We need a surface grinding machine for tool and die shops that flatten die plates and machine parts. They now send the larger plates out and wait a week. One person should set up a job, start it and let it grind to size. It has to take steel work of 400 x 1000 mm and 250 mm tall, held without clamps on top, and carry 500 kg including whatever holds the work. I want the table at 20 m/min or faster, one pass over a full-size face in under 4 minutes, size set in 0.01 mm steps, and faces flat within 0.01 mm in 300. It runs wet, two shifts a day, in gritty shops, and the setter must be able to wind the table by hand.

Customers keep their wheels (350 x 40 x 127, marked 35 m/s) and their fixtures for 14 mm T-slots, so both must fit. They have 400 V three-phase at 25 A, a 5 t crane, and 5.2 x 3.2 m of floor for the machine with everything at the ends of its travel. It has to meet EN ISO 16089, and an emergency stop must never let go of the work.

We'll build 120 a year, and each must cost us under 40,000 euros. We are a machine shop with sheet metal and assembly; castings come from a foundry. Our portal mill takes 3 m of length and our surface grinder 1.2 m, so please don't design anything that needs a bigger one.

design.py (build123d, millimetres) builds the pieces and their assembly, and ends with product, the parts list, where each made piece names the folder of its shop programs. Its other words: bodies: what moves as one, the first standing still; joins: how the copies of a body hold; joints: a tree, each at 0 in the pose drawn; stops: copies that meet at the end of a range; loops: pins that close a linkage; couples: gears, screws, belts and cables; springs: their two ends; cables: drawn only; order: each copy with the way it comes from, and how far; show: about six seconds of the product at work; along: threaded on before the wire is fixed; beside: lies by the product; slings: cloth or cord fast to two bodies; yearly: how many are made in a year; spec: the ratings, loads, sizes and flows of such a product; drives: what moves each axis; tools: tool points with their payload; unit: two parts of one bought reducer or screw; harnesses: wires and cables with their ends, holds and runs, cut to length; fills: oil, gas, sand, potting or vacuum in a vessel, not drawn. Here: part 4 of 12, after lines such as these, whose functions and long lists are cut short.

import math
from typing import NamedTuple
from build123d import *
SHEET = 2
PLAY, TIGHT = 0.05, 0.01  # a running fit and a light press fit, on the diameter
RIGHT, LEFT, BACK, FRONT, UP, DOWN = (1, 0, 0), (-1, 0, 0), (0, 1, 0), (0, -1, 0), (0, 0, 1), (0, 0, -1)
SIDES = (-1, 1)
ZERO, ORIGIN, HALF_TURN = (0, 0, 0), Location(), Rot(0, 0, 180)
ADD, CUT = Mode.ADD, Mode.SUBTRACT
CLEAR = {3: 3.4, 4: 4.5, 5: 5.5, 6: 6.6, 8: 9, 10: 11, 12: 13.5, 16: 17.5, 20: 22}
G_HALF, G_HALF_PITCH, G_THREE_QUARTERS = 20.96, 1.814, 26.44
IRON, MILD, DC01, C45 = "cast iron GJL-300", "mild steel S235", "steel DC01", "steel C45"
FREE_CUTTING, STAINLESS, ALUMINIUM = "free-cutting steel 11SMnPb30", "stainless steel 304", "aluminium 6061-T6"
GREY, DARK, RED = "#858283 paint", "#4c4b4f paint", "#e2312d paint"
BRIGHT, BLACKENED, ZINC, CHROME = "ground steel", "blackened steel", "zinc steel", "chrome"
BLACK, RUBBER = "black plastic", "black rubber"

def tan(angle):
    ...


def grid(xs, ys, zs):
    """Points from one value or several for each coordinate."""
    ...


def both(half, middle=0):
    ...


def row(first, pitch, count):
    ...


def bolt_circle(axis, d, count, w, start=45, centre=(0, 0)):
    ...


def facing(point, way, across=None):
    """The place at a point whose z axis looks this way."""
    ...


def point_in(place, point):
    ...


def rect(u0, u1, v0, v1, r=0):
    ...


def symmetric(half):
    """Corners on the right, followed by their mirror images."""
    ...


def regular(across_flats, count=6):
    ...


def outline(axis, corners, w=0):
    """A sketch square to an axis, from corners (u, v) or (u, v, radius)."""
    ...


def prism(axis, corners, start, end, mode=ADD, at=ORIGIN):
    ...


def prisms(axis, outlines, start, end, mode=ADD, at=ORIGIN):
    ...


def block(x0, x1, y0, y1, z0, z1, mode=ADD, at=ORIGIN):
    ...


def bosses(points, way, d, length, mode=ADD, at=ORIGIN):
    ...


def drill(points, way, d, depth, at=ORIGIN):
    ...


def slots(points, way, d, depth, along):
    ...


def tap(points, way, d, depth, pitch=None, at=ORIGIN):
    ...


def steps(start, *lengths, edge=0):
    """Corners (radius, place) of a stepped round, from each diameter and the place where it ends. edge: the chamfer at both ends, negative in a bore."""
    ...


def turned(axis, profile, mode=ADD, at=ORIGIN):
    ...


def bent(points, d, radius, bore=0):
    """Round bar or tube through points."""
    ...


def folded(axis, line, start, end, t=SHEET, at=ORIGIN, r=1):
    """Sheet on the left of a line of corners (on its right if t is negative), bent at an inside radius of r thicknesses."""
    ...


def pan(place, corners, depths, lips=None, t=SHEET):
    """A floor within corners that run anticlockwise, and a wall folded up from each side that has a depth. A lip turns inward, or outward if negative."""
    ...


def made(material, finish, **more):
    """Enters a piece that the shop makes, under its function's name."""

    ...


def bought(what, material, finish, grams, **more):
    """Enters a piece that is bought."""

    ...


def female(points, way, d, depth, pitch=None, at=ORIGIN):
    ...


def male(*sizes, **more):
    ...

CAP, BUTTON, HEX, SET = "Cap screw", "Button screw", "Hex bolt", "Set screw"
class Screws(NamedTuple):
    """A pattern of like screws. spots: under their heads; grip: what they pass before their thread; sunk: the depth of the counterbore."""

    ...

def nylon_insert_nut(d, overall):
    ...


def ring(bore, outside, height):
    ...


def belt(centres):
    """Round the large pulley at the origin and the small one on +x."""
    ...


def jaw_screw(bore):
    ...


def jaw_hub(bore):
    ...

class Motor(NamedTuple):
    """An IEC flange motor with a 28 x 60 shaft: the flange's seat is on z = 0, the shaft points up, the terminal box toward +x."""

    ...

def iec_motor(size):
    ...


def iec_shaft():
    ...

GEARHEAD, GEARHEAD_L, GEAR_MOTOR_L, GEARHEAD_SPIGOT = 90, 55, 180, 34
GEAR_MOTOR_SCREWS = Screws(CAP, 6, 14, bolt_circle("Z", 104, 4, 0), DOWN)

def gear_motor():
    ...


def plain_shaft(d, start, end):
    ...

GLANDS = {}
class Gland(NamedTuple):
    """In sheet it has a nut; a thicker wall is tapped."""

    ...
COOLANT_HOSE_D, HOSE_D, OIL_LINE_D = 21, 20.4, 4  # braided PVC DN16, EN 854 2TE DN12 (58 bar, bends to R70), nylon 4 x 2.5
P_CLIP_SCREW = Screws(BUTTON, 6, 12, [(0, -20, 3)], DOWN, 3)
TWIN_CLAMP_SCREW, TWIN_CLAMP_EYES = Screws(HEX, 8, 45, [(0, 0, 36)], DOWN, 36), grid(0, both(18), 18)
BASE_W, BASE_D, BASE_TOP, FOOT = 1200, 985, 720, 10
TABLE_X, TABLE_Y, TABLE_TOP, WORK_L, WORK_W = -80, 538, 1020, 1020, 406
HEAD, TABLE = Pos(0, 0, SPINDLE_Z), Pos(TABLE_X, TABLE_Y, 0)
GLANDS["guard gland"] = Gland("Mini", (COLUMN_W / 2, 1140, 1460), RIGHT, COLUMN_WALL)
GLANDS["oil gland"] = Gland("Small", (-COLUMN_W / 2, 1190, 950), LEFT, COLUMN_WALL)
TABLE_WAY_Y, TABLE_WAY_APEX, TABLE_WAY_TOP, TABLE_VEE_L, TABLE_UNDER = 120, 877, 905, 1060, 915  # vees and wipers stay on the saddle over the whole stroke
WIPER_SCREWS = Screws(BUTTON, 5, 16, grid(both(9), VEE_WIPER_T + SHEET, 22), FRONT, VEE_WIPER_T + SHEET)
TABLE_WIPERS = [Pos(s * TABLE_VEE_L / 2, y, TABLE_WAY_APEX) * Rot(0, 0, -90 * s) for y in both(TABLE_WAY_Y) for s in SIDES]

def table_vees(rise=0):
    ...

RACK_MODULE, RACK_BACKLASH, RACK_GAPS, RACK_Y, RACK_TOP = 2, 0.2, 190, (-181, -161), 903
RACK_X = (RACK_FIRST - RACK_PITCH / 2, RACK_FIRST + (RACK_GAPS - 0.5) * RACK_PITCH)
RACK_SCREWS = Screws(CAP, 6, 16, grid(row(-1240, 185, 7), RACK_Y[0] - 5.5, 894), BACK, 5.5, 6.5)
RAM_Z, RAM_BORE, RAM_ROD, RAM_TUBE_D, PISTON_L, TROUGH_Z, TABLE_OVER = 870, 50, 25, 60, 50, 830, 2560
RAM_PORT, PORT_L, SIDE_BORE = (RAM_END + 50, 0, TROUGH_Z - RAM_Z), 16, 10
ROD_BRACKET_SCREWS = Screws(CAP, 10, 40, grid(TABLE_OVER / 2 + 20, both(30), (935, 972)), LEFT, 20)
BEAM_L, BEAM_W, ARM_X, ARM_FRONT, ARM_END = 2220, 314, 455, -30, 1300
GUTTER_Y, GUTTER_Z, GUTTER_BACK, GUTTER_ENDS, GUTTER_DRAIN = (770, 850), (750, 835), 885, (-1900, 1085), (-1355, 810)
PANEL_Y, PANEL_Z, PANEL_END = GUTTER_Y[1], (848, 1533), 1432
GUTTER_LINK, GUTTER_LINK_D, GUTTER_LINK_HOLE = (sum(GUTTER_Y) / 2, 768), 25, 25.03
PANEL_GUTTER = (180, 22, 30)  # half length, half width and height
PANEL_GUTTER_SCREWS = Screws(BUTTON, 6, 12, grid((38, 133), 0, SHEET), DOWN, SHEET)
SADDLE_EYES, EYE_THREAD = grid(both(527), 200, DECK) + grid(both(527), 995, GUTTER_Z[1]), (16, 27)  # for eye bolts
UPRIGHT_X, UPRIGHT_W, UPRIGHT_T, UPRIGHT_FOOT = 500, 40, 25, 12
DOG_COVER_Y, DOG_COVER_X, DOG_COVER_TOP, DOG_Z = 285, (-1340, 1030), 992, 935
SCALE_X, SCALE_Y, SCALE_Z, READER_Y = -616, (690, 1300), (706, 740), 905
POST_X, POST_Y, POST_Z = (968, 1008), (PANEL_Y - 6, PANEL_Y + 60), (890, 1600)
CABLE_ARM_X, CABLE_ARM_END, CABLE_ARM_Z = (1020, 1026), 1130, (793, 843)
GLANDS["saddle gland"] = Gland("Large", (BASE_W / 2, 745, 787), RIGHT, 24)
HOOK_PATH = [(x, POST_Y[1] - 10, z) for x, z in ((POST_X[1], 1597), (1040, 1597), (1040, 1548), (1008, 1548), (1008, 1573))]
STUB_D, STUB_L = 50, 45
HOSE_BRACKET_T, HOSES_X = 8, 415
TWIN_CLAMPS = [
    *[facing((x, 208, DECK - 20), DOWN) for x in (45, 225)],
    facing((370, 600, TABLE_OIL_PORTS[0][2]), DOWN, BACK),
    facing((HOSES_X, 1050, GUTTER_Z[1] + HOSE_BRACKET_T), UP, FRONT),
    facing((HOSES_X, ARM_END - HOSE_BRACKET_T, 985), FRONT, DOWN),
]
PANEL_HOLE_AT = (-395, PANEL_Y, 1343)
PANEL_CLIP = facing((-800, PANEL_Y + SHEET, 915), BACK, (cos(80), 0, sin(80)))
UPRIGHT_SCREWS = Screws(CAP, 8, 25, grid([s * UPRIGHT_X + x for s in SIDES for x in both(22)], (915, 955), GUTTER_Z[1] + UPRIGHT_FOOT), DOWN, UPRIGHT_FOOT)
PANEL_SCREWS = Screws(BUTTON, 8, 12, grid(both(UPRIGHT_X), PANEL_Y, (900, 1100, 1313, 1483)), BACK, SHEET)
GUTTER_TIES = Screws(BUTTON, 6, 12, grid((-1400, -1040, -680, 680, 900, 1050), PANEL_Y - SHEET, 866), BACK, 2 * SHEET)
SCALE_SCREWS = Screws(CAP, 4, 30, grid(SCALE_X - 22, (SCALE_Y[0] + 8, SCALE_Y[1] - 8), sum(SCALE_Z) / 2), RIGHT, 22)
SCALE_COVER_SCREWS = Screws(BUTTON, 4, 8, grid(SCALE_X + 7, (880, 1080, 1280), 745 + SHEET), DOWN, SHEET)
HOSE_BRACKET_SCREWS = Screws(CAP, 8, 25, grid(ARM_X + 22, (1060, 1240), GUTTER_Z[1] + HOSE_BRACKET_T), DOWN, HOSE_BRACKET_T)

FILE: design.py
@made(STAINLESS, "stainless steel")
def make_gutter_link():
    """Through the saddle's arms: it drains the right gutter into the left one."""
    return ring(GUTTER_LINK_D - 3, GUTTER_LINK_D, BASE_W + 16)


@made(DC01, GREY)
def make_panel_gutter():
    """Under a panel's inner end; its tongue reaches over the side gutter."""
    x, y, height = PANEL_GUTTER
    with BuildPart() as piece:
        pan(ORIGIN, rect(-x, x - 24, -y, y), (height, 0, height, height))
        block(x - 24, x, *both(y - 2 * SHEET - 1), 0, SHEET)
        PANEL_GUTTER_SCREWS.clear()
    return piece.part


@made(MILD, GREY)
def make_hose_stub():
    return ring(STUB_D - 4, STUB_D, STUB_L)


def box_section(axis, sizes, wall, r, start, end):
    u0, u1, v0, v1 = sizes
    prism(axis, rect(*sizes, r), start, end)
    prism(axis, rect(u0 + wall, u1 - wall, v0 + wall, v1 - wall, r - wall), start, end, CUT)


@made(MILD, GREY)
def make_cable_post():
    """It lies flat on the right panel, so that no finger gets round it, and the table's guards pass 32 away."""
    (front, back), (low, high) = POST_Y, POST_Z
    with BuildPart() as post:
        folded("X", [(front, low), (front, high), (back, high)], *POST_X, front - PANEL_Y, r=1.5)
    return post.part


@made(MILD, GREY)
def make_cable_hook():
    with BuildPart() as hook:
        bent(HOOK_PATH, 6, 12)
    return hook.part


@made(MILD, GREY)
def make_cable_arm():
    """It carries the saddle's cable loop behind the swing of the cabinet's door."""
    with BuildPart() as arm:
        block(*CABLE_ARM_X, GUTTER_Y[1], CABLE_ARM_END, *CABLE_ARM_Z)
        for screws in mount_screws("Cable arm-1"):
            screws.tap()
    return arm.part

@made(MILD, GREY)
def make_upright_foot():
    with BuildPart() as foot:
        prism("Z", rect(-38, 38, PANEL_Y + 0.5, 972, 4), GUTTER_Z[1], GUTTER_Z[1] + UPRIGHT_SCREWS.grip)
        UPRIGHT_SCREWS.clear(Pos(-UPRIGHT_X, 0, 0))
    return foot.part


@made(MILD, GREY)
def make_upright():
    with BuildPart() as upright:
        block(*both(UPRIGHT_W / 2), PANEL_Y + SHEET, PANEL_Y + SHEET + UPRIGHT_T, GUTTER_Z[1] + UPRIGHT_FOOT, 1510)
        PANEL_SCREWS.tap(Pos(-UPRIGHT_X, 0, 0))
    return upright.part


@made(MILD, GREY)
def make_hose_bracket():
    with BuildPart() as bracket:
        folded("X", [(1030, GUTTER_Z[1]), (ARM_END, GUTTER_Z[1]), (ARM_END, 1000)], HOSES_X - 35, ARM_X + 40, HOSE_BRACKET_T, r=1.5)
        HOSE_BRACKET_SCREWS.clear()
        for place in TWIN_CLAMPS[-2:]:
            TWIN_CLAMP_SCREW.tap(place)
    return bracket.part


def rear_panel(s, inner):
    (low, high), y, lip = PANEL_Z, PANEL_Y, 1010
    with BuildPart() as panel:
        prism("Y", [(s * x, z) for x, z in ((inner + 8, low), (PANEL_END, low), (PANEL_END, 1236), (1310, high), (inner + 8, high))], y, y + SHEET)
        folded("Z", [(s * (inner + 12), y + SHEET), (s * inner, y + SHEET), (s * inner, y - 34), (s * (inner + 30), y - 34)], lip, high, s * SHEET)
        PANEL_SCREWS.clear()
        GUTTER_TIES.clear()
    return panel.part


@made(DC01, GREY)
def make_left_panel():
    with BuildPart() as panel:
        add(rear_panel(-1, 330))
        drill([PANEL_HOLE_AT], BACK, 80, SHEET)  # for a dust extractor's hose
        drill(P_CLIP_SCREW.mouths(), DOWN, CLEAR[6], SHEET, PANEL_CLIP)
    return panel.part


@made(DC01, GREY)
def make_right_panel():
    return rear_panel(1, 262)


READER_SCREWS = Screws(CAP, 4, 30, grid(SCALE_X - 22, both(28, READER_Y), 690), RIGHT, 22)
READER_BRACKET_SCREWS = Screws(CAP, 6, 16, grid(-BASE_W / 2 - 4, both(28, READER_Y), (609, 631)), RIGHT, 4)


@bought("glass linear scale, 470 travel, 5 um, 5 V TTL", ALUMINIUM, "aluminium", 620)
def make_cross_scale():
    with BuildPart() as scale_body:
        block(SCALE_X - 22, SCALE_X, *SCALE_Y, *SCALE_Z)
        block(SCALE_X - 14, SCALE_X - 8, SCALE_Y[0] + 20, SCALE_Y[1] - 20, SCALE_Z[0], SCALE_Z[0] + 10, CUT)
        SCALE_SCREWS.clear()
    return scale_body.part


@bought("glass linear scale, 470 travel, 5 um, 5 V TTL", "zinc", "aluminium", 90)
def make_cross_reader():
    with BuildPart() as reader:
        prism("X", rect(*both(38, READER_Y), 682, SCALE_Z[0] - 1, 2), SCALE_X - 22, SCALE_X)
        block(SCALE_X - 13.8, SCALE_X - 8.2, *both(15, READER_Y), 700, SCALE_Z[0] + 8)
        READER_SCREWS.clear()
    return reader.part


@made(MILD, ZINC)
def make_reader_bracket():
    x = -BASE_W / 2
    with BuildPart() as bracket:
        folded("Y", [(x, 592), (x, 655), (SCALE_X + 4, 675), (SCALE_X + 4, 698)], *both(45, READER_Y), 4)
        prisms("X", [rect(*both(3.3, y), z - 8, z + 28, 3.3) for _, y, z in READER_BRACKET_SCREWS.spots[::2]], x - 4, x, CUT)
        READER_SCREWS.tap()
    return bracket.part


@made("aluminium 5052-H32", "aluminium")
def make_scale_cover():
    top, inner, outer, rear = SCALE_COVER_SCREWS.spots[0][2], -BASE_W / 2 - 1, -650, SCALE_Y[1] + 40
    with BuildPart() as cover:
        folded("Y", [(inner, top), (outer, top), (outer, 692)], SCALE_Y[0] + 8, rear - 3 * SHEET)
        folded("X", [(rear - 10, top), (rear, top), (rear, 712)], outer + 3 * SHEET, inner, -SHEET)
        SCALE_COVER_SCREWS.clear()
    return cover.part


# ---------------------------------------------------------------- Table, about its middle

TABLE_L, TABLE_W, TABLE_SKIRT, LEDGE, WORK_END, WELL_END = 1580, 450, 905, 1005, 575, 765
WING_W, WING_END, WING_Z, WING_NOSE = 396, 1745, (883, 1000), (1630, 960)
SLOTS_Y = (-120, 0, 120)
TABLE_EYES = grid(both(900), both(130), WING_Z[1] - SHEET)  # for eye bolts, under the wings
DOGS_X, DOG_T = (-534, 430), 16
TRAY_HALF, TRAY_KNEE, TRAY_LIP, STRIP_Z, HOOD_TOP, GUARD_RETURN = (1058, 270), 1067, 1085, (1085, 1172, 1272), 1470, 142
TRAY_FRONT = 310  # the strips pass in front of the wheel guard and its knob at the end of the cross travel
TRAY_SLOPE = Vector(0, TRAY_HALF[1] - TABLE_W / 2, TRAY_KNEE - LEDGE - SHEET)
GLANDS["tray gland"] = Gland("Mini", TRAY_SLOPE / 2 + (620, TABLE_W / 2, LEDGE + SHEET), TRAY_SLOPE.cross(Vector(LEFT)).normalized())
SPOUT_D, SPOUT_BEND, SPOUT_PATH = 35, 55, [(-700, WORK_W / 2, 976), (-700, 286, 976), (-1230, 286, 905)]


def t_slot(throat, room, height, depth):
    """DIN 650, as (across, depth)."""
    return symmetric([(throat / 2, 0), (throat / 2, depth - height), (room / 2, depth - height), (room / 2, depth)])


TABLE_SLOTS = [[(y + u, TABLE_TOP - v) for u, v in t_slot(14, 24, 10, 24)] for y in SLOTS_Y]
DOG_SLOT = [(v - TABLE_W / 2, DOG_Z + u) for u, v in t_slot(10, 17, 8, 18)]
DOG_SCREWS = Screws(CAP, 8, 25, grid(DOGS_X, -TABLE_W / 2 - 10, DOG_Z), BACK, 10, DOG_T - 10)
WING_SCREWS = Screws(BUTTON, 6, 12, grid((1110, 1245), both(110), WING_Z[1]), DOWN, SHEET)
TRAY_SIDE_SCREWS = Screws(BUTTON, 5, 10, grid(row(-740, 296, 6), 211, LEDGE + SHEET), DOWN, SHEET)
TRAY_END_SCREWS = Screws(BUTTON, 5, 10, grid(776, (-160, 0, 160), LEDGE + SHEET), DOWN, SHEET)
TABLE_TAPPED = [screws.moved(at) for screws in (ROD_BRACKET_SCREWS, WING_SCREWS, TRAY_SIDE_SCREWS, TRAY_END_SCREWS) for at in (ORIGIN, HALF_TURN)]
TABLE_TAPPED += [WIPER_SCREWS.moved(place) for place in TABLE_WIPERS]


def table_casting():
    w, inner, top = WORK_W / 2, WING_W / 2 - 5, WING_Z[1] - SHEET
    with BuildPart() as table:
        prism("X", symmetric([(inner, TABLE_UNDER), (inner, TABLE_SKIRT), (TABLE_W / 2, TABLE_SKIRT), (TABLE_W / 2, LEDGE)]), *both(TABLE_L / 2))
        block(*both(TABLE_OVER / 2), -inner, inner, TABLE_UNDER, top)
        block(*both(WORK_END), -w, w, LEDGE, TABLE_TOP)
        prism("X", [(-inner, 886), (RACK_Y[0], 886), (RACK_Y[0], RACK_TOP), (RACK_Y[1], RACK_TOP), (RACK_Y[1], TABLE_UNDER), (-inner, TABLE_UNDER)], -TABLE_OVER / 2, RACK_X[1])
        for s, floor in ((-1, 956), (1, 990)):  # coolant wells
            prism("Z", rect(s * WORK_END, s * WELL_END, -w, w, 12), floor, LEDGE, CUT)
        bays = [(x, x + 210) for x in (-1235, -1010, *row(-555, 225, 5), 800, 1025)]
        prisms("Z", [rect(*ends, -76, 76, 12) for ends in bays], TABLE_UNDER, 975, CUT)
        prisms("X", table_vees(), *both(TABLE_VEE_L / 2))
    return table.part


@made(IRON, "#a9a6a3 paint")
def make_table():
    with BuildPart() as table:
        add(table_casting())
        prisms("X", TABLE_SLOTS, *both(WORK_END + 1), CUT)
        prism("X", DOG_SLOT, *both(TABLE_L / 2), CUT)
        drill(SPOUT_PATH[:1], BACK, SPOUT_D + 0.2, 30)
        RACK_SCREWS.clear()
        tap(TABLE_EYES, DOWN, *EYE_THREAD)
        for screws in (*TABLE_TAPPED, *mount_screws("Table-1")):
            screws.tap()
    return table.part


@made(MILD, BLACKENED)
def make_stroke_dog():
    back = -TABLE_W / 2
    with BuildPart() as dog:
        prism("Y", rect(-20, 20, 893, DOG_Z + 16, 3), back - DOG_T, back)
        DOG_SCREWS.clear(Pos(-DOGS_X[0], 0, 0))
    return dog.part


def t_nut(throat, head, height, overall, d):
    """DIN 508; its shoulders are on z = 0 and its slot runs along x."""
    with BuildPart() as nut:
        prism("X", symmetric([(head / 2, -height), (head / 2, 0), (throat / 2 - 0.2, 0), (throat / 2 - 0.2, overall - height)]), *both(head / 2))
        Hole(d / 2)
    return nut.part


@bought("T-slot nut DIN 508, 10, M8", C45, BLACKENED, 12, threads=female([(0, 0, -6)], UP, 8, 12))
def make_dog_nut():
    return t_nut(10, 15, 6, 12, 8)


@bought("T-slot nut DIN 508, 14, M12", C45, BLACKENED, 35, threads=female([(0, 0, -8)], UP, 12, 16))
def make_chuck_nut():
    return t_nut(14, 22, 8, 16, 12)


@made(DC01, GREY)
def make_wing():
    w, (low, top), (knee, nose), start = WING_W / 2, WING_Z, WING_NOSE, TABLE_L / 2 + 1
    with BuildPart() as wing:
        folded("X", symmetric([(w, low), (w, top)]), start, knee - 8)
        folded("Y", [(knee - 10, top), (knee, top), (WING_END, nose), (WING_END, low)], *both(w - 2 * SHEET - 2), -SHEET)
        for s in SIDES:
            prism("Y", [(knee - 10, low), (WING_END, low), (WING_END, nose - 1), (knee + 17, top - 7), (knee - 10, top - 7)], s * w, s * (w - SHEET))
        WING_SCREWS.clear()
    return wing.part


def tray_side(ledge, rim, ledge_half, rim_halves, flange_half, screws):
    """On the +y side: a flange on the table's ledge, a mitred slope and a lip."""
    foot = LEDGE + SHEET
    run = Vector(0, rim - ledge, TRAY_KNEE - foot)
    up = run.normalized()
    slope = facing((0, ledge, foot), Vector(RIGHT).cross(up))
    lower, upper = SHEET * tan(up.get_angle(Vector(BACK)) / 2), run.length - SHEET * tan(up.get_angle(Vector(UP)) / 2)
    (a, b), (c, d) = [[ledge_half + (half - ledge_half) * v / run.length - PLAY for half in rim_halves] for v in (lower + 3, upper - 3)]
    with BuildPart() as side:
        folded("X", [(ledge - 21, foot), (ledge, foot), (ledge + 6 * up.Y, foot + 6 * up.Z)], *both(flange_half), -SHEET)
        prism("Z", [(b, lower + 3), (d, upper - 3), (-c, upper - 3), (-a, lower + 3)], -SHEET, 0, at=slope)
        folded("X", [(ledge + (upper - 3) * up.Y, foot + (upper - 3) * up.Z), (rim, TRAY_KNEE), (rim, TRAY_LIP)], -c, d, -SHEET)
        screws.clear()
    return side.part


@made(DC01, GREY)
def make_tray_front():
    return tray_side(TABLE_W / 2, TRAY_FRONT, TABLE_L / 2, [TRAY_HALF[0]] * 2, TABLE_L / 2, TRAY_SIDE_SCREWS)


@made(DC01, GREY)
def make_tray_rear():
    with BuildPart() as side:
        add(tray_side(TABLE_W / 2, TRAY_HALF[1], TABLE_L / 2, [TRAY_HALF[0]] * 2, TABLE_L / 2, TRAY_SIDE_SCREWS))
        GLANDS["tray gland"].cut()
    return side.part


@made(DC01, GREY)
def make_tray_end():
    return tray_side(TABLE_L / 2, TRAY_HALF[0], TABLE_W / 2, (TRAY_HALF[1], TRAY_FRONT), TABLE_W / 2 - 21 - PLAY, TRAY_END_SCREWS.moved(Rot(0, 0, 90)))


@made(DC01, GREY)
def make_left_tray_end():
    with BuildPart() as end:
        mirror(make_tray_end(), Plane.YZ)
    return end.part


def end_wall(top, front, back, rounded, halves, lip=0):
    x, near, far = [half + SHEET for half in (TRAY_HALF[0], *halves)]
    with BuildPart() as wall:
        folded("Z", [(x - front, -near), (x, -near), (x, far), (x - back, far)], TRAY_KNEE, top, -SHEET)
        corners = wall.edges().filter_by(Axis.Y).group_by(Axis.Z)[-1].sort_by(Axis.Y)
        fillet([corners[k] for k in rounded], 20)
        if lip:
            folded("Y", [(x, top - 5), (x, top + 2 * SHEET), (x - lip, top + 2 * SHEET)], 2 * SHEET - near, far - 2 * SHEET, -SHEET)
    return wall.part


@made(DC01, GREY)
def make_hood():
    return end_wall(HOOD_TOP, 180, GUARD_RETURN, (0, -1), (TRAY_HALF[1], TRAY_FRONT), lip=50)


@made(DC01, GREY)
def make_end_guard():
    return end_wall(STRIP_Z[2], GUARD_RETURN, 60, (-1,), (TRAY_FRONT, TRAY_HALF[1]))


STRIP_END = TRAY_HALF[0] + SHEET - GUARD_RETURN + 25


@made(DC01, GREY)
def make_strip_guide():
    x, y, gap = STRIP_END + 1, -TRAY_FRONT - SHEET, SHEET + 0.5
    with BuildPart() as guide:
        folded("Z", [(x - 24, y + gap), (x, y + gap), (x + 12, y), (x + 36, y)], -88, 88)
    return guide.part


@made(MILD, GREY)
def make_strip_rest():
    with BuildPart() as rest:
        prism("Y", rect(-20, 20, TRAY_KNEE + 5, TRAY_LIP + 15, 3), -TRAY_FRONT, 3 - TRAY_FRONT)
    return rest.part


def splash_strip(low, high, section):
    """Folded between the two flat ends that stand in the guides."""
    at = Pos(0, -TRAY_FRONT - SHEET, 0)
    with BuildPart() as strip:
        folded("X", section, *both(STRIP_END - 26), -SHEET, at)
        block(*both(STRIP_END - 20), 0, SHEET, low + 6, high - 6, at=at)
        prisms("Y", [rect(s * (STRIP_END - 22), s * STRIP_END, low, high, 2) for s in SIDES], 0, SHEET, at=at)
    return strip.part


@made(DC01, GREY)
def make_lower_strip():
    low, high, _ = STRIP_Z
    return splash_strip(low, high, [(0, low), (0, high), (15, high)])


@made(DC01, GREY)
def make_upper_strip():
    """Its foot hooks over the lower strip's flange and sheds the coolant inward."""
    _, low, high = STRIP_Z
    return splash_strip(low, high, [(17.5, low - 10), (17.5, low), (0, low), (0, high)])


@made(MILD, GREY)
def make_spout():
    with BuildPart() as spout:
        bent(SPOUT_PATH, SPOUT_D, SPOUT_BEND, SPOUT_D - 4)
    return spout.part


# ---------------------------------------------------------------- Electromagnetic chuck, 110 V DC

CHUCK = TABLE * Pos(0, 0, TABLE_TOP)
CHUCK_H, POLE_PLATE, CHUCK_FLOOR, CHUCK_WALL, TOE_DEPTH = 100, 24, 20, 20, 10
CHUCK_END, LAMINA, BRASS = 28, 16, 4  # the face is steel and brass in turn, right across
POLE_PITCH, PLATE_UNDER = LAMINA + BRASS, CHUCK_H - POLE_PLATE
CHUCK_ROOM = rect(*both(WORK_L / 2 - CHUCK_END), *both(WORK_W / 2 - CHUCK_WALL), 11)
POLES_X, POLE_HALF, POLE_R = row(-450, 3 * POLE_PITCH, 16), (10, 155), 5  # north and south in turn
COIL_W, COIL_H, POTTING = 16, 48, 2
POLES = [rect(*both(POLE_HALF[0], x), *both(POLE_HALF[1]), POLE_R) for x in POLES_X]
STRIPS_X = row(POLES_X[0] - 1.5 * POLE_PITCH, POLE_PITCH, 3 * len(POLES_X) + 1)
CHUCK_EYES = [(grid(s * WORK_L / 2, both(60), 50), (-s, 0, 0), 12, 18) for s in SIDES]  # for eye bolts
TOE_POCKETS = [rect(*both(27, y), 14, 40, 6) for y in SLOTS_Y[::2]]
GLANDS["chuck gland"] = Gland("Mini", (WORK_L / 2, 0, 56), RIGHT, CHUCK_END)
COIL_LEAD = (POLES_X[-1] + POLE_HALF[0] + POTTING + COIL_W, *GLANDS["chuck gland"].at[1:])
CLAMPS = [turned_by * Pos(WORK_L / 2 + 14, y, 0) for turned_by in (ORIGIN, HALF_TURN) for y in SLOTS_Y[::2]]
CLAMP_SCREWS = Screws(CAP, 12, 55, [(0, 0, 34)], DOWN, 20).moved(*CLAMPS)
LAMINA_SCREWS = Screws(CAP, 8, 80, grid(0, both(110), 9), UP, PLATE_UNDER - 9, 9)
POLE_SCREWS = LAMINA_SCREWS.moved(*[Pos(x, 0, 0) for x in POLES_X])


@made(MILD, DARK)
def make_chuck_body():
    top = CHUCK_H - POLE_PLATE
    with BuildPart() as body:
        block(*both(WORK_L / 2), *both(WORK_W / 2), 0, top)
        prism("Z", CHUCK_ROOM, CHUCK_FLOOR, top, CUT)
        block(*both(WORK_L / 2 - CHUCK_END), *both(WORK_W / 2), top - BRASS, top, CUT)
        prisms("Z", POLES, CHUCK_FLOOR, top)
        for eyes in CHUCK_EYES:
            tap(*eyes)
        for s in SIDES:
            prisms("X", TOE_POCKETS, s * WORK_L / 2, s * (WORK_L / 2 - TOE_DEPTH), CUT)
        GLANDS["chuck gland"].cut()
        POLE_SCREWS.clear()
    return body.part


def coils(places, mode=ADD):
    a, b, r = [size + POTTING for size in (*POLE_HALF, POLE_R)]
    with BuildSketch(Plane.XY.offset(CHUCK_FLOOR + POTTING)) as winding, Locations(*grid(places, 0, 0)):
        RectangleRounded(2 * (a + COIL_W), 2 * (b + COIL_W), r + COIL_W)
        RectangleRounded(2 * a, 2 * b, r, mode=CUT)
    extrude(winding.sketch, COIL_H, UP, mode=mode)


@made("copper winding", "copper")
def make_chuck_coil():
    with BuildPart() as winding:
        coils(0)
    return winding.part


@made("cast epoxy", BLACK)
def make_chuck_resin():
    """It covers each coil on all sides and keeps it off the steel."""
    with BuildPart() as resin:
        prism("Z", CHUCK_ROOM, CHUCK_FLOOR, PLATE_UNDER - 1)
        prisms("Z", POLES, CHUCK_FLOOR, PLATE_UNDER, CUT)
        coils(POLES_X, CUT)
        drill([COIL_LEAD], RIGHT, 10, CHUCK_END)  # where the cable's end lies in it
        drill([(POLES_X[0], POLE_HALF[1] + POTTING + COIL_W / 2, COIL_LEAD[2])], RIGHT, 4, POLES_X[-1] - POLES_X[0])  # and the links from coil to coil
    return resin.part


def lamina(width):
    with BuildPart() as bar:
        block(*both(width / 2), *both(WORK_W / 2), PLATE_UNDER, CHUCK_H)
    return bar.part


@made(MILD, BRIGHT)
def make_pole_bar():
    with BuildPart() as bar:
        add(lamina(LAMINA))
        LAMINA_SCREWS.tap()
    return bar.part


@made(MILD, BRIGHT)
def make_middle_bar():
    return lamina(LAMINA)


@made(MILD, BRIGHT)
def make_end_bar():
    return lamina(CHUCK_END)


@made("brass C260", "brass")
def make_pole_strip():
    return lamina(BRASS)


@made("brass C260", "brass")
def make_wall_strip():
    """It keeps the body's wall from shorting the poles."""
    with BuildPart() as strip:
        block(*both(WORK_L / 2 - CHUCK_END), *both(CHUCK_WALL / 2), PLATE_UNDER - BRASS, PLATE_UNDER)
    return strip.part


@made(C45, BLACKENED)
def make_chuck_clamp():
    with BuildPart() as clamp:
        prism("Y", [(-23, 14), (26, 14, 5.5), (26, 0), (38, 0), (38, 34, 3), (-13, 34), (-23, 26)], -20, 20)
        drill([(0, 0, 34)], DOWN, CLEAR[12], 22)
    return clamp.part


# ---------------------------------------------------------------- Coolant unit, about the middle of the tank's front

TANK = Pos(-1185, 550, 0)
TANK_W, TANK_L, TANK_Z = 436, 885, (122, 405)
TANK_TOP = TANK_Z[1] + SHEET
CASTORS = grid(both(166), (50, TANK_L - 60), TANK_Z[0] - 8)
CASTOR_WHEEL, CASTOR_TRAIL = 80, 18
COOLANT_PUMP_AT = (35, 105, TANK_TOP)
SUMP_RETURN = (150, 470, TANK_TOP)
COOLANT_OUTLET, COOLANT_SOCKET = (95, 0, 22), (-72, 52, 85)
LID_HANDLE_PATH = [(-185, y, TANK_TOP + z) for y, z in ((672, 0), (672, 45), (772, 45), (772, 0))]
SEPARATOR_W, SEPARATOR_Y, SEPARATOR_TOP, TROUGH_FLOOR = 216, (517, 838), 612, 470
SEPARATOR_IN, INLET_AT = SEPARATOR_W / 2 - 3, (0, SEPARATOR_Y[0], 560)
DRUM_AT, DRUM_D, DRUM_AXLE_X, BUSH_D = (685, 545), 130, (-122, 148), 28
ROLLER_D, ROLLER_LEAN, STUD_X, ROLLER_SPRING_Z = 66, 20, SEPARATOR_W / 2 + 7.5, (8, 46)
ROLLER = Pos(0, *DRUM_AT) * Rot(ROLLER_LEAN, 0, 0) * Pos(0, 0, (DRUM_D + ROLLER_D) / 2)
SEPARATOR_MOTOR_AT, SEPARATOR_BELT_X = (SEPARATOR_IN, 786.5, 680), 117
DRIVE_COVER = [(625, 490), (SEPARATOR_Y[1], 490), (SEPARATOR_Y[1], 730), (745, 730), (625, 558)]
BEARING_COVER = rect(617, 754, 470, SEPARATOR_TOP + 4)
CHUTE, CHUTE_T = Pos(0, DRUM_AT[0] + DRUM_D / 2 + 0.5, 553) * Rot(-27, 0, 0), 1.5
BIN = Pos(-1130, 1590, 0)
BIN_W, BIN_L, BIN_H, BIN_HANDLE_X, BIN_HANDLE_Y = 290, 238, 190, 154, 65
BIN_HANDLE_PATH = [(0, s * BIN_HANDLE_Y, BIN_H + z) for s, z in ((-1, -50), (-1, 13.2), (1, 13.2), (1, -50))]
BIN_HANDLE_BEND, BIN_THREAD_L = 16, 12

CASTOR_SCREWS = Screws(HEX, 6, 10, grid(both(36), both(30), -3), UP, 3).moved(*[Pos(p) for p in CASTORS])
TANK_HANDLE_SCREWS = Screws(BUTTON, 6, 12, grid(both(26), -SHEET, 368), BACK, 2 * SHEET)
TANK_ENDS = [ORIGIN, Pos(0, TANK_L, 0) * HALF_TURN]
COOLANT_PUMP_SCREWS = Screws(CAP, 6, 25, bolt_circle("Z", 140, 4, TANK_TOP + 8, centre=COOLANT_PUMP_AT), DOWN, 8 + SHEET)
SEPARATOR_MOTOR_SCREWS = Screws(BUTTON, 6, 12, bolt_circle("X", 104, 4, SEPARATOR_W / 2, centre=SEPARATOR_MOTOR_AT[1:]), LEFT, 3)
COVER_LUG, COVER_SCREW_X = (30, 6, 20), SEPARATOR_W / 2 + 20
DRIVE_COVER_SCREWS = Screws(BUTTON, 4, 8, grid(COVER_SCREW_X, SEPARATOR_Y[1], (540, 665)), FRONT, SHEET)
BEARING_COVER_SCREWS = Screws(BUTTON, 4, 8, grid(-COVER_SCREW_X, BEARING_COVER[1][0], (500, 586)), FRONT, SHEET)
SEPARATOR_LID_SCREWS = Screws(BUTTON, 4, 8, grid(both(94), row(SEPARATOR_Y[0] + 14, 36, 2), SEPARATOR_TOP + SHEET), DOWN, SHEET)
SCRAPER_SCREWS = Screws(BUTTON, 4, 8, grid(both(60), 62, CHUTE_T + 1), DOWN, CHUTE_T + 1)
CHUTE_SCREWS = [Screws(BUTTON, 5, 16, grid(s * (SEPARATOR_IN - CHUTE_T), (42, 70), 24), (s, 0, 0), 4.5).moved(CHUTE) for s in SIDES]
DRUM_SCREW = Screws(SET, 8, 16, [(90, 0, 26)], DOWN, -4)


@made(DC01, GREY)
def make_coolant_tank():
    low, high = TANK_Z
    with BuildPart() as tank:
        pan(Pos(0, 0, low), rect(*both(TANK_W / 2), 0, TANK_L), [high - low] * 4)
        drill([(0, DRAIN_Y, low)], UP, 14, SHEET)
        for at in TANK_ENDS:
            TANK_HANDLE_SCREWS.clear(at)
    return tank.part


@made(DC01, GREY)
def make_baffle():
    w, floor = TANK_W / 2 - SHEET, TANK_Z[0] + SHEET
    with BuildPart() as baffle:
        prism("Y", symmetric([(w - 12, floor), (w, floor + 12), (w, floor + 200)]), 0, SHEET)
    return baffle.part


@made(MILD, GREY)
def make_castor_pad():
    with BuildPart() as pad:
        prism("Z", rect(-46, 46, -40, 40, 4), TANK_Z[0] - 8, TANK_Z[0])
        CASTOR_SCREWS.tap(Pos(-CASTORS[0][0], -CASTORS[0][1], 0))
    return pad.part


@bought("swivel castor 80, plate 92 x 80, 120 kg", MILD, "#c9b95a paint", 420)
def make_castor_fork():
    axle = CASTOR_WHEEL / 2 - CASTORS[0][2]
    with BuildPart() as fork:
        prism("Z", rect(-46, 46, -40, 40, 8), -3, 0)
        turned("Z", steps(-16, (58, -9), (50, -3)))
        for s in SIDES:
            prism("X", [(-22, -14), (22, -14), (CASTOR_TRAIL + 14, axle - 14, 12), (CASTOR_TRAIL - 16, axle - 14, 12)], s * 18, s * 21)
            prism("X", regular(13), s * 21, s * 27, at=Pos(0, CASTOR_TRAIL, axle))
        bosses([(-18, CASTOR_TRAIL, axle)], RIGHT, 10, 36)
        CASTOR_SCREWS.clear(Pos(CASTORS[0]).inverse())
    return fork.part


@bought("swivel castor 80, plate 92 x 80, 120 kg", "PA6", "#8f1f2a plastic", 180)
def make_castor_wheel():
    r = CASTOR_WHEEL / 2
    half = [(5.1, 17.5), (12, 17.5), (14, 8), (r - 12, 8), (r - 10, 16), (r, 16, 8)]
    with BuildPart() as wheel:
        turned("X", half + [(c[0], -c[1], *c[2:]) for c in half[::-1]], at=Pos(0, CASTOR_TRAIL, r - CASTORS[0][2]))
    return wheel.part


DRAIN_AT, DRAIN_Y = (0, -10, TANK_Z[0] - 16), 45


@made(MILD, GREY)
def make_drain_block():
    with BuildPart() as drain:
        block(-15, 15, DRAIN_AT[1], 66, TANK_Z[0] - 32, TANK_Z[0])
        drill([DRAIN_AT], BACK, 14, 66)
        drill([(0, DRAIN_Y, TANK_Z[0])], DOWN, 12, 16)
        tap([DRAIN_AT], BACK, G_HALF, 14, G_HALF_PITCH)
    return drain.part


@bought("folding chest handle 90", MILD, GREY, 130)
def make_tank_handle():
    with BuildPart() as handle:
        prism("Y", symmetric([(48, 338), (48, 384, 18)]), -SHEET, 0)
        bosses([(-48, -7, 343)], RIGHT, 13, 96)
        bent([(-40, -7, 343), (-40, -7, 280), (40, -7, 280), (40, -7, 343)], 7, 28)
        TANK_HANDLE_SCREWS.clear()
    return handle.part


@made(DC01, GREY)
def make_tank_lid():
    with BuildPart() as lid:
        folded("Y", symmetric([(TANK_W / 2 + 5, TANK_TOP - 14), (TANK_W / 2 + 5, TANK_TOP)]), 0, TANK_L)
        drill([COOLANT_PUMP_AT], DOWN, 100, SHEET)
        drill([SUMP_RETURN], DOWN, 12, SHEET)
        prism("Z", rect(-90, 90, 720, 790, 10), TANK_Z[1], TANK_TOP, CUT)
        COOLANT_PUMP_SCREWS.clear()
    return lid.part


@made(MILD, GREY)
def make_lid_handle():
    with BuildPart() as handle:
        bent(LID_HANDLE_PATH, 6, 9)
    return handle.part


@bought("immersion coolant pump with three-phase motor 400 V 125 W, 26 l/min, stem 220", "cast iron", "#6c6b6e paint", 5200)
def make_coolant_pump():
    with BuildPart() as pump:
        turned("Z", [*steps(-220, (94, -185), (44, 0), (80, 32), (104, 50))[:-1], (49, 50), (49, 118), (44, 130, 5), (0, 130)])
        prism("Z", rect(-60, 60, -60, 60, 12), 0, 8)
        prism("X", rect(-40, 40, 50, 122, 6), -58, -28)  # terminal box
        prism("X", symmetric([(22, 55, 4), (35, 68, 4), (35, 104, 4), (22, 117, 4)]), -92, -58)
        fillet(pump.edges().group_by(Axis.X)[0], 3)
        prism("X", symmetric([(18, 63, 2), (27, 72, 2), (27, 100, 2), (18, 109, 2)]), -92, -91, CUT)
        prism("X", rect(-41, 41, 49, 123, 7), -58, -54)  # flange of its lid
        bosses(grid(-58, both(34), both(30, 86)), LEFT, 7, 2.5)
        bosses([(0, 0, 130)], UP, 24, 1)  # bearing plug
        prisms("Z", [rect(-48, 0, -7, 7, 2), rect(-7, 7, -48, 48, 2)], 8, 32)  # ribs of the neck
        bosses([COOLANT_SOCKET], FRONT, 22, 18)
        bosses([(32, 0, -190)], UP, 24, 220)
        turned("X", steps(30, (25, 66), (16, COOLANT_OUTLET[0])), at=Pos(0, 0, COOLANT_OUTLET[2]))
        turned("Z", steps(-220, (30, -214), (80, -192), (12 + PLAY, 60)), CUT)
        drill([(32, 0, -195)], UP, 13, 224)
        drill([COOLANT_OUTLET], LEFT, 12, 63)
        COOLANT_PUMP_SCREWS.clear(Pos(COOLANT_PUMP_AT).inverse())
    return pump.part


@bought("immersion coolant pump with three-phase motor 400 V 125 W, 26 l/min, stem 220", STAINLESS, BRIGHT, 370)
def make_coolant_impeller():
    with BuildPart() as impeller:
        turned("Z", steps(-196, (70, -192.1), (12, 60)))
        with BuildSketch(Plane.XY.offset(-196)), PolarLocations(22, 6):
            Rectangle(24, 2, rotation=25)
        extrude(amount=-14)
    return impeller.part


@made(DC01, GREY)
def make_separator_trough():
    front, top = SEPARATOR_Y[0], SEPARATOR_TOP
    with BuildPart() as trough:
        folded("X", [(front + 60, top), (front, top), (front, TROUGH_FLOOR), (748, TROUGH_FLOOR), (748, 497)], *both(SEPARATOR_IN))
        drill([INLET_AT], BACK, STUB_D - 4, SHEET)
        SEPARATOR_LID_SCREWS.clinch()
    return trough.part


@made(DC01, GREY)
def make_separator_back():
    with BuildPart() as plate:
        block(*both(SEPARATOR_IN), 0, SHEET, TANK_TOP, TROUGH_FLOOR)
    return plate.part


def separator_side(side, upper):
    s, (front, back) = SIDES[side], SEPARATOR_Y
    prism("X", [(front, TANK_TOP), (back, TANK_TOP), *upper, (front, SEPARATOR_TOP)], s * SEPARATOR_IN, s * SEPARATOR_W / 2)
    drill([(0, *DRUM_AT)], (s, 0, 0), BUSH_D, SEPARATOR_W)
    CHUTE_SCREWS[side].clear()


@made(MILD, GREY)
def make_separator_left():
    with BuildPart() as plate:
        separator_side(0, [(SEPARATOR_Y[1], SEPARATOR_TOP, 5)])
    return plate.part


@made(MILD, GREY)
def make_separator_right():
    with BuildPart() as plate:
        separator_side(1, [*DRIVE_COVER[2:4], (683, SEPARATOR_TOP)])
        from_drum = Vector(SEPARATOR_MOTOR_AT) - (SEPARATOR_IN, *DRUM_AT)
        slots([SEPARATOR_MOTOR_AT], RIGHT, GEARHEAD_SPIGOT + 0.5, 3, from_drum)
        slots(SEPARATOR_MOTOR_SCREWS.spots, LEFT, CLEAR[SEPARATOR_MOTOR_SCREWS.d], 3, from_drum)
    return plate.part


STUD_BLOCK_Z = (-52, -30)


@made(MILD, GREY, threads=female([(0, 0, STUD_BLOCK_Z[1])], DOWN, 6, 14))
def make_stud_block():
    with BuildPart() as lug:
        block(-7.5, 7.5, -9, 9, *STUD_BLOCK_Z)
        tap([(0, 0, STUD_BLOCK_Z[1])], DOWN, 6, 14)
    return lug.part


@made(STAINLESS, BRIGHT)
def make_drum_axle():
    with BuildPart() as axle:
        turned("X", steps(DRUM_AXLE_X[0], (20, DRUM_AXLE_X[1]), edge=1))
    return axle.part


@made("bronze CuSn12", "bronze")
def make_drum_bush():
    with BuildPart() as bush:
        turned("X", steps(SEPARATOR_IN - 2, (BUSH_D + 5 * TIGHT, SEPARATOR_W / 2), (36, SEPARATOR_BELT_X - 1), edge=0.5))
        drill([ZERO], RIGHT, 20 + 2 * PLAY, SEPARATOR_W)
    return bush.part


@bought("magnetic drum 130 x 205, ferrite in a stainless shell, bore 20", STAINLESS, "stainless steel", 7500, threads=DRUM_SCREW.threads())
def make_magnetic_drum():
    with BuildPart() as drum:
        turned("X", rect(10, DRUM_D / 2, *both(SEPARATOR_IN - 2.2)))
        drill(DRUM_SCREW.mouths(), UP, 9, DRUM_D)
        DRUM_SCREW.tap()
    return drum.part


@made(STAINLESS, "stainless steel")
def make_chute():
    w, length = SEPARATOR_IN, 185
    with BuildPart() as chute:
        folded("Y", symmetric([(w, 45), (w, 0)]), 0, length, -CHUTE_T)
        prism("X", [(length, 22), (length, 45), (length - 23, 45)], -w, w, CUT)
        for screws in CHUTE_SCREWS:
            screws.clear(CHUTE.inverse())
        SCRAPER_SCREWS.clear()
    return chute.part


@made(STAINLESS, "stainless steel")
def make_scraper():
    """Non-magnetic, so that the swarf slides off it; its slots let it be set against the drum."""
    top = SCRAPER_SCREWS.grip
    with BuildPart() as blade:
        block(*both(SEPARATOR_IN - 4), -2.1, 85, CHUTE_T, top)
        prisms("Z", [rect(*both(CLEAR[4] / 2, x), *both(8, y), CLEAR[4] / 2) for x, y, _ in SCRAPER_SCREWS.spots], CHUTE_T, top, CUT)
    return blade.part


@made(DC01, GREY)
def make_separator_lid():
    with BuildPart() as lid:
        prism("Z", rect(*both(SEPARATOR_W / 2), SEPARATOR_Y[0], SEPARATOR_Y[0] + 72, 2), SEPARATOR_TOP, SEPARATOR_TOP + SHEET)
        SEPARATOR_LID_SCREWS.clear()
    return lid.part


@made(MILD, GREY)
def make_cover_lug():
    length, t, width = COVER_LUG
    with BuildPart() as lug:
        block(SEPARATOR_W / 2, SEPARATOR_W / 2 + length, -t, 0, *both(width / 2))
        tap([(COVER_SCREW_X, 0, 0)], FRONT, 4, t)
    return lug.part


@made(DC01, GREY)
def make_drive_cover():
    depth = 48
    with BuildPart() as cover:
        pan(facing((SEPARATOR_W / 2 + depth, 0, 0), LEFT), [(y, -z) for y, z in DRIVE_COVER[::-1]], (0, depth, depth, depth, depth))
        DRIVE_COVER_SCREWS.clear()
    return cover.part


@made(DC01, GREY)
def make_bearing_cover():
    depth = 36
    with BuildPart() as cover:
        pan(facing((-SEPARATOR_W / 2 - depth, 0, 0), RIGHT), BEARING_COVER, (depth, depth, 16, depth))
        BEARING_COVER_SCREWS.clear()
    return cover.part


@made(STAINLESS, BRIGHT)
def make_roller_axle():
    end = STUD_X + 10
    with BuildPart() as axle:
        turned("X", steps(-end, (20, end)))
        prisms("Y", [rect(a * (STUD_X - 7), a * end, b * 8, b * 10) for a in SIDES for b in SIDES], -10, 10, CUT)
        drill(grid(both(STUD_X), 0, -8), UP, CLEAR[6], 16)
    return axle.part


@bought("rubber-covered squeeze roller 66 x 196 with sealed bearings, bore 20", "rubber NBR", "#6fb58f plastic", 1100)
def make_squeeze_roller():
    with BuildPart() as roller:
        turned("X", rect(10 + PLAY, ROLLER_D / 2, -98, 98, 1))
        for s in SIDES:
            turned("X", rect(15, 21, s * 96, s * 98), CUT)
    return roller.part


@made("brass C360", "brass")
def make_roller_collar():
    return ring(20 - 3 * TIGHT, 28, 6)


@made("spring steel", BLACKENED)
def make_roller_spring():
    return ring(7, 11, ROLLER_SPRING_Z[1] - ROLLER_SPRING_Z[0])


@bought("ROD M6x120", MILD, ZINC, 21)
def make_roller_stud():
    return plain_shaft(6, -120, 0)


@bought("wing nut M6, 32 across", MILD, ZINC, 8, threads=female([ZERO], UP, 6, 8))
def make_wing_nut():
    with BuildPart() as nut:
        turned("Z", [(0, 0), (6.5, 0), (5, 8), (0, 8)])
        prisms("Y", [[(s * 4, 1), (s * 17, 9, 3), (s * 13, 18, 3), (s * 4, 7)] for s in SIDES], -1.2, 1.2)
        Hole(3)
    return nut.part


@bought("three-phase gear motor 400 V 25 W, 90 frame, 180 : 1", ALUMINIUM, "#8d999c paint", 3000, threads=GEAR_MOTOR_SCREWS.threads())
def make_separator_motor():
    return gear_motor()

@bought("three-phase gear motor 400 V 25 W, 90 frame, 180 : 1", C45, BRIGHT, 100)
def make_separator_motor_shaft():
    return plain_shaft(15, -30, 42)


@bought("timing belt HTD 520-5M-15", "rubber CR", RUBBER, 31, flexible=True)
def make_separator_belt():
    return belt(math.dist(DRUM_AT, SEPARATOR_MOTOR_AT[1:]))


DRAIN_HOSE_D, CUFF_L = 55, 28
DRAIN_END, COOLANT_END = [f"hose cuff {bore} with worm-drive clip DIN 3017" for bore in (STUB_D, 16)]


def worm_clip(d):
    """Round a hose's cuff, which is pushed on from z = 0 upward."""
    with BuildPart() as clip:
        turned("Z", steps(CUFF_L / 2 - 4.5, (d + 1.4, CUFF_L / 2 + 4.5)))
        bosses([(-9, d / 2 + 4.2, CUFF_L / 2)], RIGHT, 8, 16)
        prism("X", regular(7), 7, 12, at=Pos(0, d / 2 + 4.2, CUFF_L / 2))
        Hole(d / 2)
    return clip.part


@bought(DRAIN_END, "PVC", "#0a6fd1 plastic", 20)
def make_drain_cuff():
    return ring(STUB_D, DRAIN_HOSE_D, CUFF_L)


@bought(DRAIN_END, STAINLESS, "stainless steel", 22)
def make_drain_clip():
    return worm_clip(DRAIN_HOSE_D)


@bought(COOLANT_END, "PVC", "#8fb0d6 plastic", 5)
def make_coolant_cuff():
    return ring(16, COOLANT_HOSE_D, CUFF_L - 4)


@bought(COOLANT_END, STAINLESS, "stainless steel", 15)
def make_coolant_clip():
    return worm_clip(COOLANT_HOSE_D)


@made(DC01, GREY)
def make_sludge_bin():
    with BuildPart() as tub:
        folded("Y", symmetric([(BIN_W / 2, BIN_H - SHEET), (BIN_W / 2, 0)]), *both(BIN_L / 2 - SHEET), -SHEET)
    return tub.part


@made(DC01, GREY)
def make_bin_end():
    with BuildPart() as end:
        prism("Y", symmetric([(BIN_W / 2, 0, 2 * SHEET), (BIN_W / 2, BIN_H - SHEET)]), BIN_L / 2 - SHEET, BIN_L / 2)
    return end.part


@made(DC01, GREY)
def make_bin_rim():
    a, b, corner = BIN_W / 2 + 22, BIN_L / 2 + 20, 17
    with BuildPart() as rim:
        pan(facing((0, 0, BIN_H), DOWN), symmetric([(a - corner, -b), (a, corner - b), (a, b - corner), (a - corner, b)]), [0, 18] * 4)
        prism("Z", rect(*both(BIN_W / 2 - SHEET), *both(BIN_L / 2 - SHEET), 3), 0, BIN_H, CUT)
        drill(grid(both(BIN_HANDLE_X), both(BIN_HANDLE_Y), BIN_H), DOWN, CLEAR[6], SHEET)
    return rim.part


@made(MILD, ZINC, threads=male(BIN_HANDLE_PATH[::3], UP, 6, BIN_THREAD_L))
def make_bin_handle():
    with BuildPart() as handle:
        bent(BIN_HANDLE_PATH, 6, BIN_HANDLE_BEND)
    return handle.part


@bought("ISO7040 M6", MILD, ZINC, 3)
def make_stop_nut():
    return nylon_insert_nut(6, 7)


# ---------------------------------------------------------------- Hydraulic power pack, about the middle of its front

PACK = Pos(610, 1150, 0)
PACK_W, PACK_D, PACK_Z, PACK_T, PACK_LID_T, PACK_COVER_TOP = 560, 540, (100, 385), 3, 8, 680
PACK_TOP = PACK_Z[1] + SHEET + PACK_LID_T
PUMP_MOTOR = Motor(flange=160, spigot=110, circle=130, body=160, length=290, entry=1)  # IEC 100 B14
PUMP_PILOT, PUMP_PILOT_L, PUMP_SHAFT, PUMP_SHAFT_L = 82.55, 6.4, 15.88, 32  # SAE A
PUMP_DROP, PUMP_BELL_L, PUMP_BELL_STOCK = 105, 123, 3
PUMP_DRIVE = facing((-35, 220, PACK_TOP + PUMP_DROP), LEFT, FRONT)
PUMP_PORT_Z = PUMP_BELL_L + 62
SUCTION_TUBE, SUCTION_L, SUCTION_THREAD_L = (26.9, 21.7), 250, 14
SUCTION_AT, PUMP_OUTLET = [point_in(PUMP_DRIVE, (0, y, PUMP_PORT_Z)) for y in both(48)]
FILLER_AT, RELIEF_AT = (-30, 475, PACK_TOP), (-195, 440, PACK_TOP)
COOLER_AT, COOLER_W, COOLER_D, COOLER_FAN = (115, 371, PACK_TOP), 230, 50, 172
COOLER_INLET, COOLER_OUTLET = [point_in(Pos(COOLER_AT), point) for point in ((-COOLER_W / 2, 0, 200), (COOLER_W / 2 - 16, 0, 0))]
FAN_LEAD = point_in(Pos(COOLER_AT), (0, 62, (COOLER_W + COOLER_FAN) / 2 + 4))
COOLER_SCREWS = Screws(BUTTON, 6, 12, grid(both(100, COOLER_AT[0]), both(35, COOLER_AT[1]), PACK_TOP + 4), DOWN, 4)
GLANDS["pack gland"] = Gland("Small", (-40, 22, 440), FRONT)
RELIEF_PORTS = {"pump": ((0, -35, 30), FRONT), "cooler": ((36, -35, 30), FRONT), "P": ((-20, 0, 70), UP), "T": ((20, 0, 70), UP)}
PACK_BAY = rect(22 - PACK_W / 2, 10, 398, PACK_D + 20, 10)

PACK_LID_SCREWS = Screws(CAP, 6, 16, grid(both(PACK_W / 2 - 16), row(45, 150, 4), PACK_TOP), DOWN, PACK_LID_T + SHEET)
PACK_COVER_SCREWS = Screws(BUTTON, 4, 8, grid(both(200), 11, PACK_TOP + SHEET) + grid((40, 240), PACK_D - 11, PACK_TOP + SHEET), DOWN, SHEET)
RELIEF_SCREWS = Screws(CAP, 8, 80, grid(both(43, RELIEF_AT[0]), RELIEF_AT[1] + 22, PACK_TOP + 70), DOWN, 70)
PUMP_MOTOR_SCREWS = Screws(CAP, 8, 25, bolt_circle("Z", PUMP_MOTOR.circle, 4, 13), DOWN, 13)
PUMP_SCREWS = Screws(CAP, 10, 40, grid(both(53.2), 0, PUMP_BELL_L + 12), DOWN, 12)
PUMP_BELL_SCREWS = Screws(CAP, 10, 40, grid(both(20), -PUMP_DROP - PACK_LID_T, (30, 90)), BACK, PACK_LID_T)
LEVEL_GLASS_SCREWS = Screws(HEX, 10, 35, grid(-150, -20, (230, 357)), BACK, 20 + PACK_T)


@made(MILD, GREY)
def make_oil_tank():
    low, high = PACK_Z
    with BuildPart() as tank:
        pan(Pos(0, 0, low), rect(*both(PACK_W / 2), 0, PACK_D), [high - low] * 4, t=PACK_T)
        drill([(0, DRAIN_Y, low)], UP, 14, PACK_T)
        LEVEL_GLASS_SCREWS.clear()
    return tank.part


@made(MILD, GREY)
def make_oil_baffle():
    """Between return and suction, so that air and dirt can leave the oil."""
    w, floor = PACK_W / 2 - PACK_T, PACK_Z[0] + PACK_T
    with BuildPart() as baffle:
        prism("Y", symmetric([(w - 30, floor), (w, floor + 30), (w, floor + 170)]), 330, 330 + PACK_T)
    return baffle.part


@made(MILD, GREY)
def make_pack_foot():
    with BuildPart() as foot:
        box_section("Z", (-25, 25, -25, 25), 3, 6, 0, PACK_Z[0])
    return foot.part


@made(MILD, GREY)
def make_tank_ledge():
    x = PACK_W / 2 - PACK_T
    with BuildPart() as ledge:
        block(x - 25, x, 10, PACK_D - 10, PACK_Z[1] - 8, PACK_Z[1])
        PACK_LID_SCREWS.tap()
    return ledge.part


@made("cork", "cork")
def make_lid_gasket():
    with BuildPart() as gasket:
        prism("Z", rect(*both(PACK_W / 2), 0, PACK_D, 4), PACK_Z[1], PACK_Z[1] + SHEET)
        prism("Z", rect(*both(PACK_W / 2 - 28), 20, PACK_D - 20, 8), 0, PACK_TOP, CUT)
        PACK_LID_SCREWS.clear()
    return gasket.part


@made(MILD, GREY)
def make_oil_tank_lid():
    with BuildPart() as lid:
        prism("Z", rect(*both(PACK_W / 2), 0, PACK_D, 4), PACK_TOP - PACK_LID_T, PACK_TOP)
        drill([(*SUCTION_AT[:2], PACK_TOP)], DOWN, 28, PACK_LID_T)
        drill([COOLER_OUTLET], DOWN, 23, PACK_LID_T)
        drill([FILLER_AT], DOWN, G_THREE_QUARTERS, PACK_LID_T)
        PACK_LID_SCREWS.clear()
        PUMP_BELL_SCREWS.clear(PUMP_DRIVE)
        PACK_COVER_SCREWS.tap()
        RELIEF_SCREWS.tap()
        COOLER_SCREWS.tap()
    return lid.part


def pump_bell_casting():
    low, high = -PUMP_BELL_STOCK, PUMP_BELL_L + PUMP_BELL_STOCK
    with BuildPart() as bell:
        turned("Z", [(0, low), (81, low), (80, 13), (54, 13, 3), (51, high), (0, high)])
        extrude(outline("Z", rect(-72, 72, -19, 19, 12), low), high - low, UP, taper=1.5)
        extrude(outline("Z", rect(-35, 35, -PUMP_DROP - 5, -30, 6), low), high - low, UP, taper=1.5)
    return bell.part


@made("aluminium A356", "aluminium")
def make_pump_bell():
    with BuildPart() as bell:
        add(pump_bell_casting())
        block(-90, 90, -PUMP_DROP, 90, 0, PUMP_BELL_L, Mode.INTERSECT)
        turned("Z", steps(0, (PUMP_MOTOR.spigot + PLAY, 4), (PUMP_PILOT + PLAY, PUMP_BELL_L)), CUT)
        PUMP_MOTOR_SCREWS.clear()
        PUMP_SCREWS.tap()
        PUMP_BELL_SCREWS.tap()
    return bell.part


@bought("three-phase motor IEC 100L B14, 400 V 2.2 kW, 1430 rpm", ALUMINIUM, DARK, 22000, threads=PUMP_MOTOR_SCREWS.threads())
def make_pump_motor():
    with BuildPart() as motor:
        add(iec_motor(PUMP_MOTOR))
        PUMP_MOTOR_SCREWS.tap()
    return motor.part


@bought("three-phase motor IEC 100L B14, 400 V 2.2 kW, 1430 rpm", C45, BRIGHT, 630)
def make_pump_motor_shaft():
    return iec_shaft()


@bought("jaw coupling hub size 28, bore 5/8 inch, keyway 5/32", ALUMINIUM, "aluminium", 330, threads=jaw_screw(PUMP_SHAFT).threads())
def make_pump_hub():
    return jaw_hub(PUMP_SHAFT)


PUMP_PORTS = [([(0, -48, PUMP_PORT_Z)], BACK, G_THREE_QUARTERS, 18, G_HALF_PITCH), ([(0, 48, PUMP_PORT_Z)], FRONT, G_HALF, PORT_L, G_HALF_PITCH)]
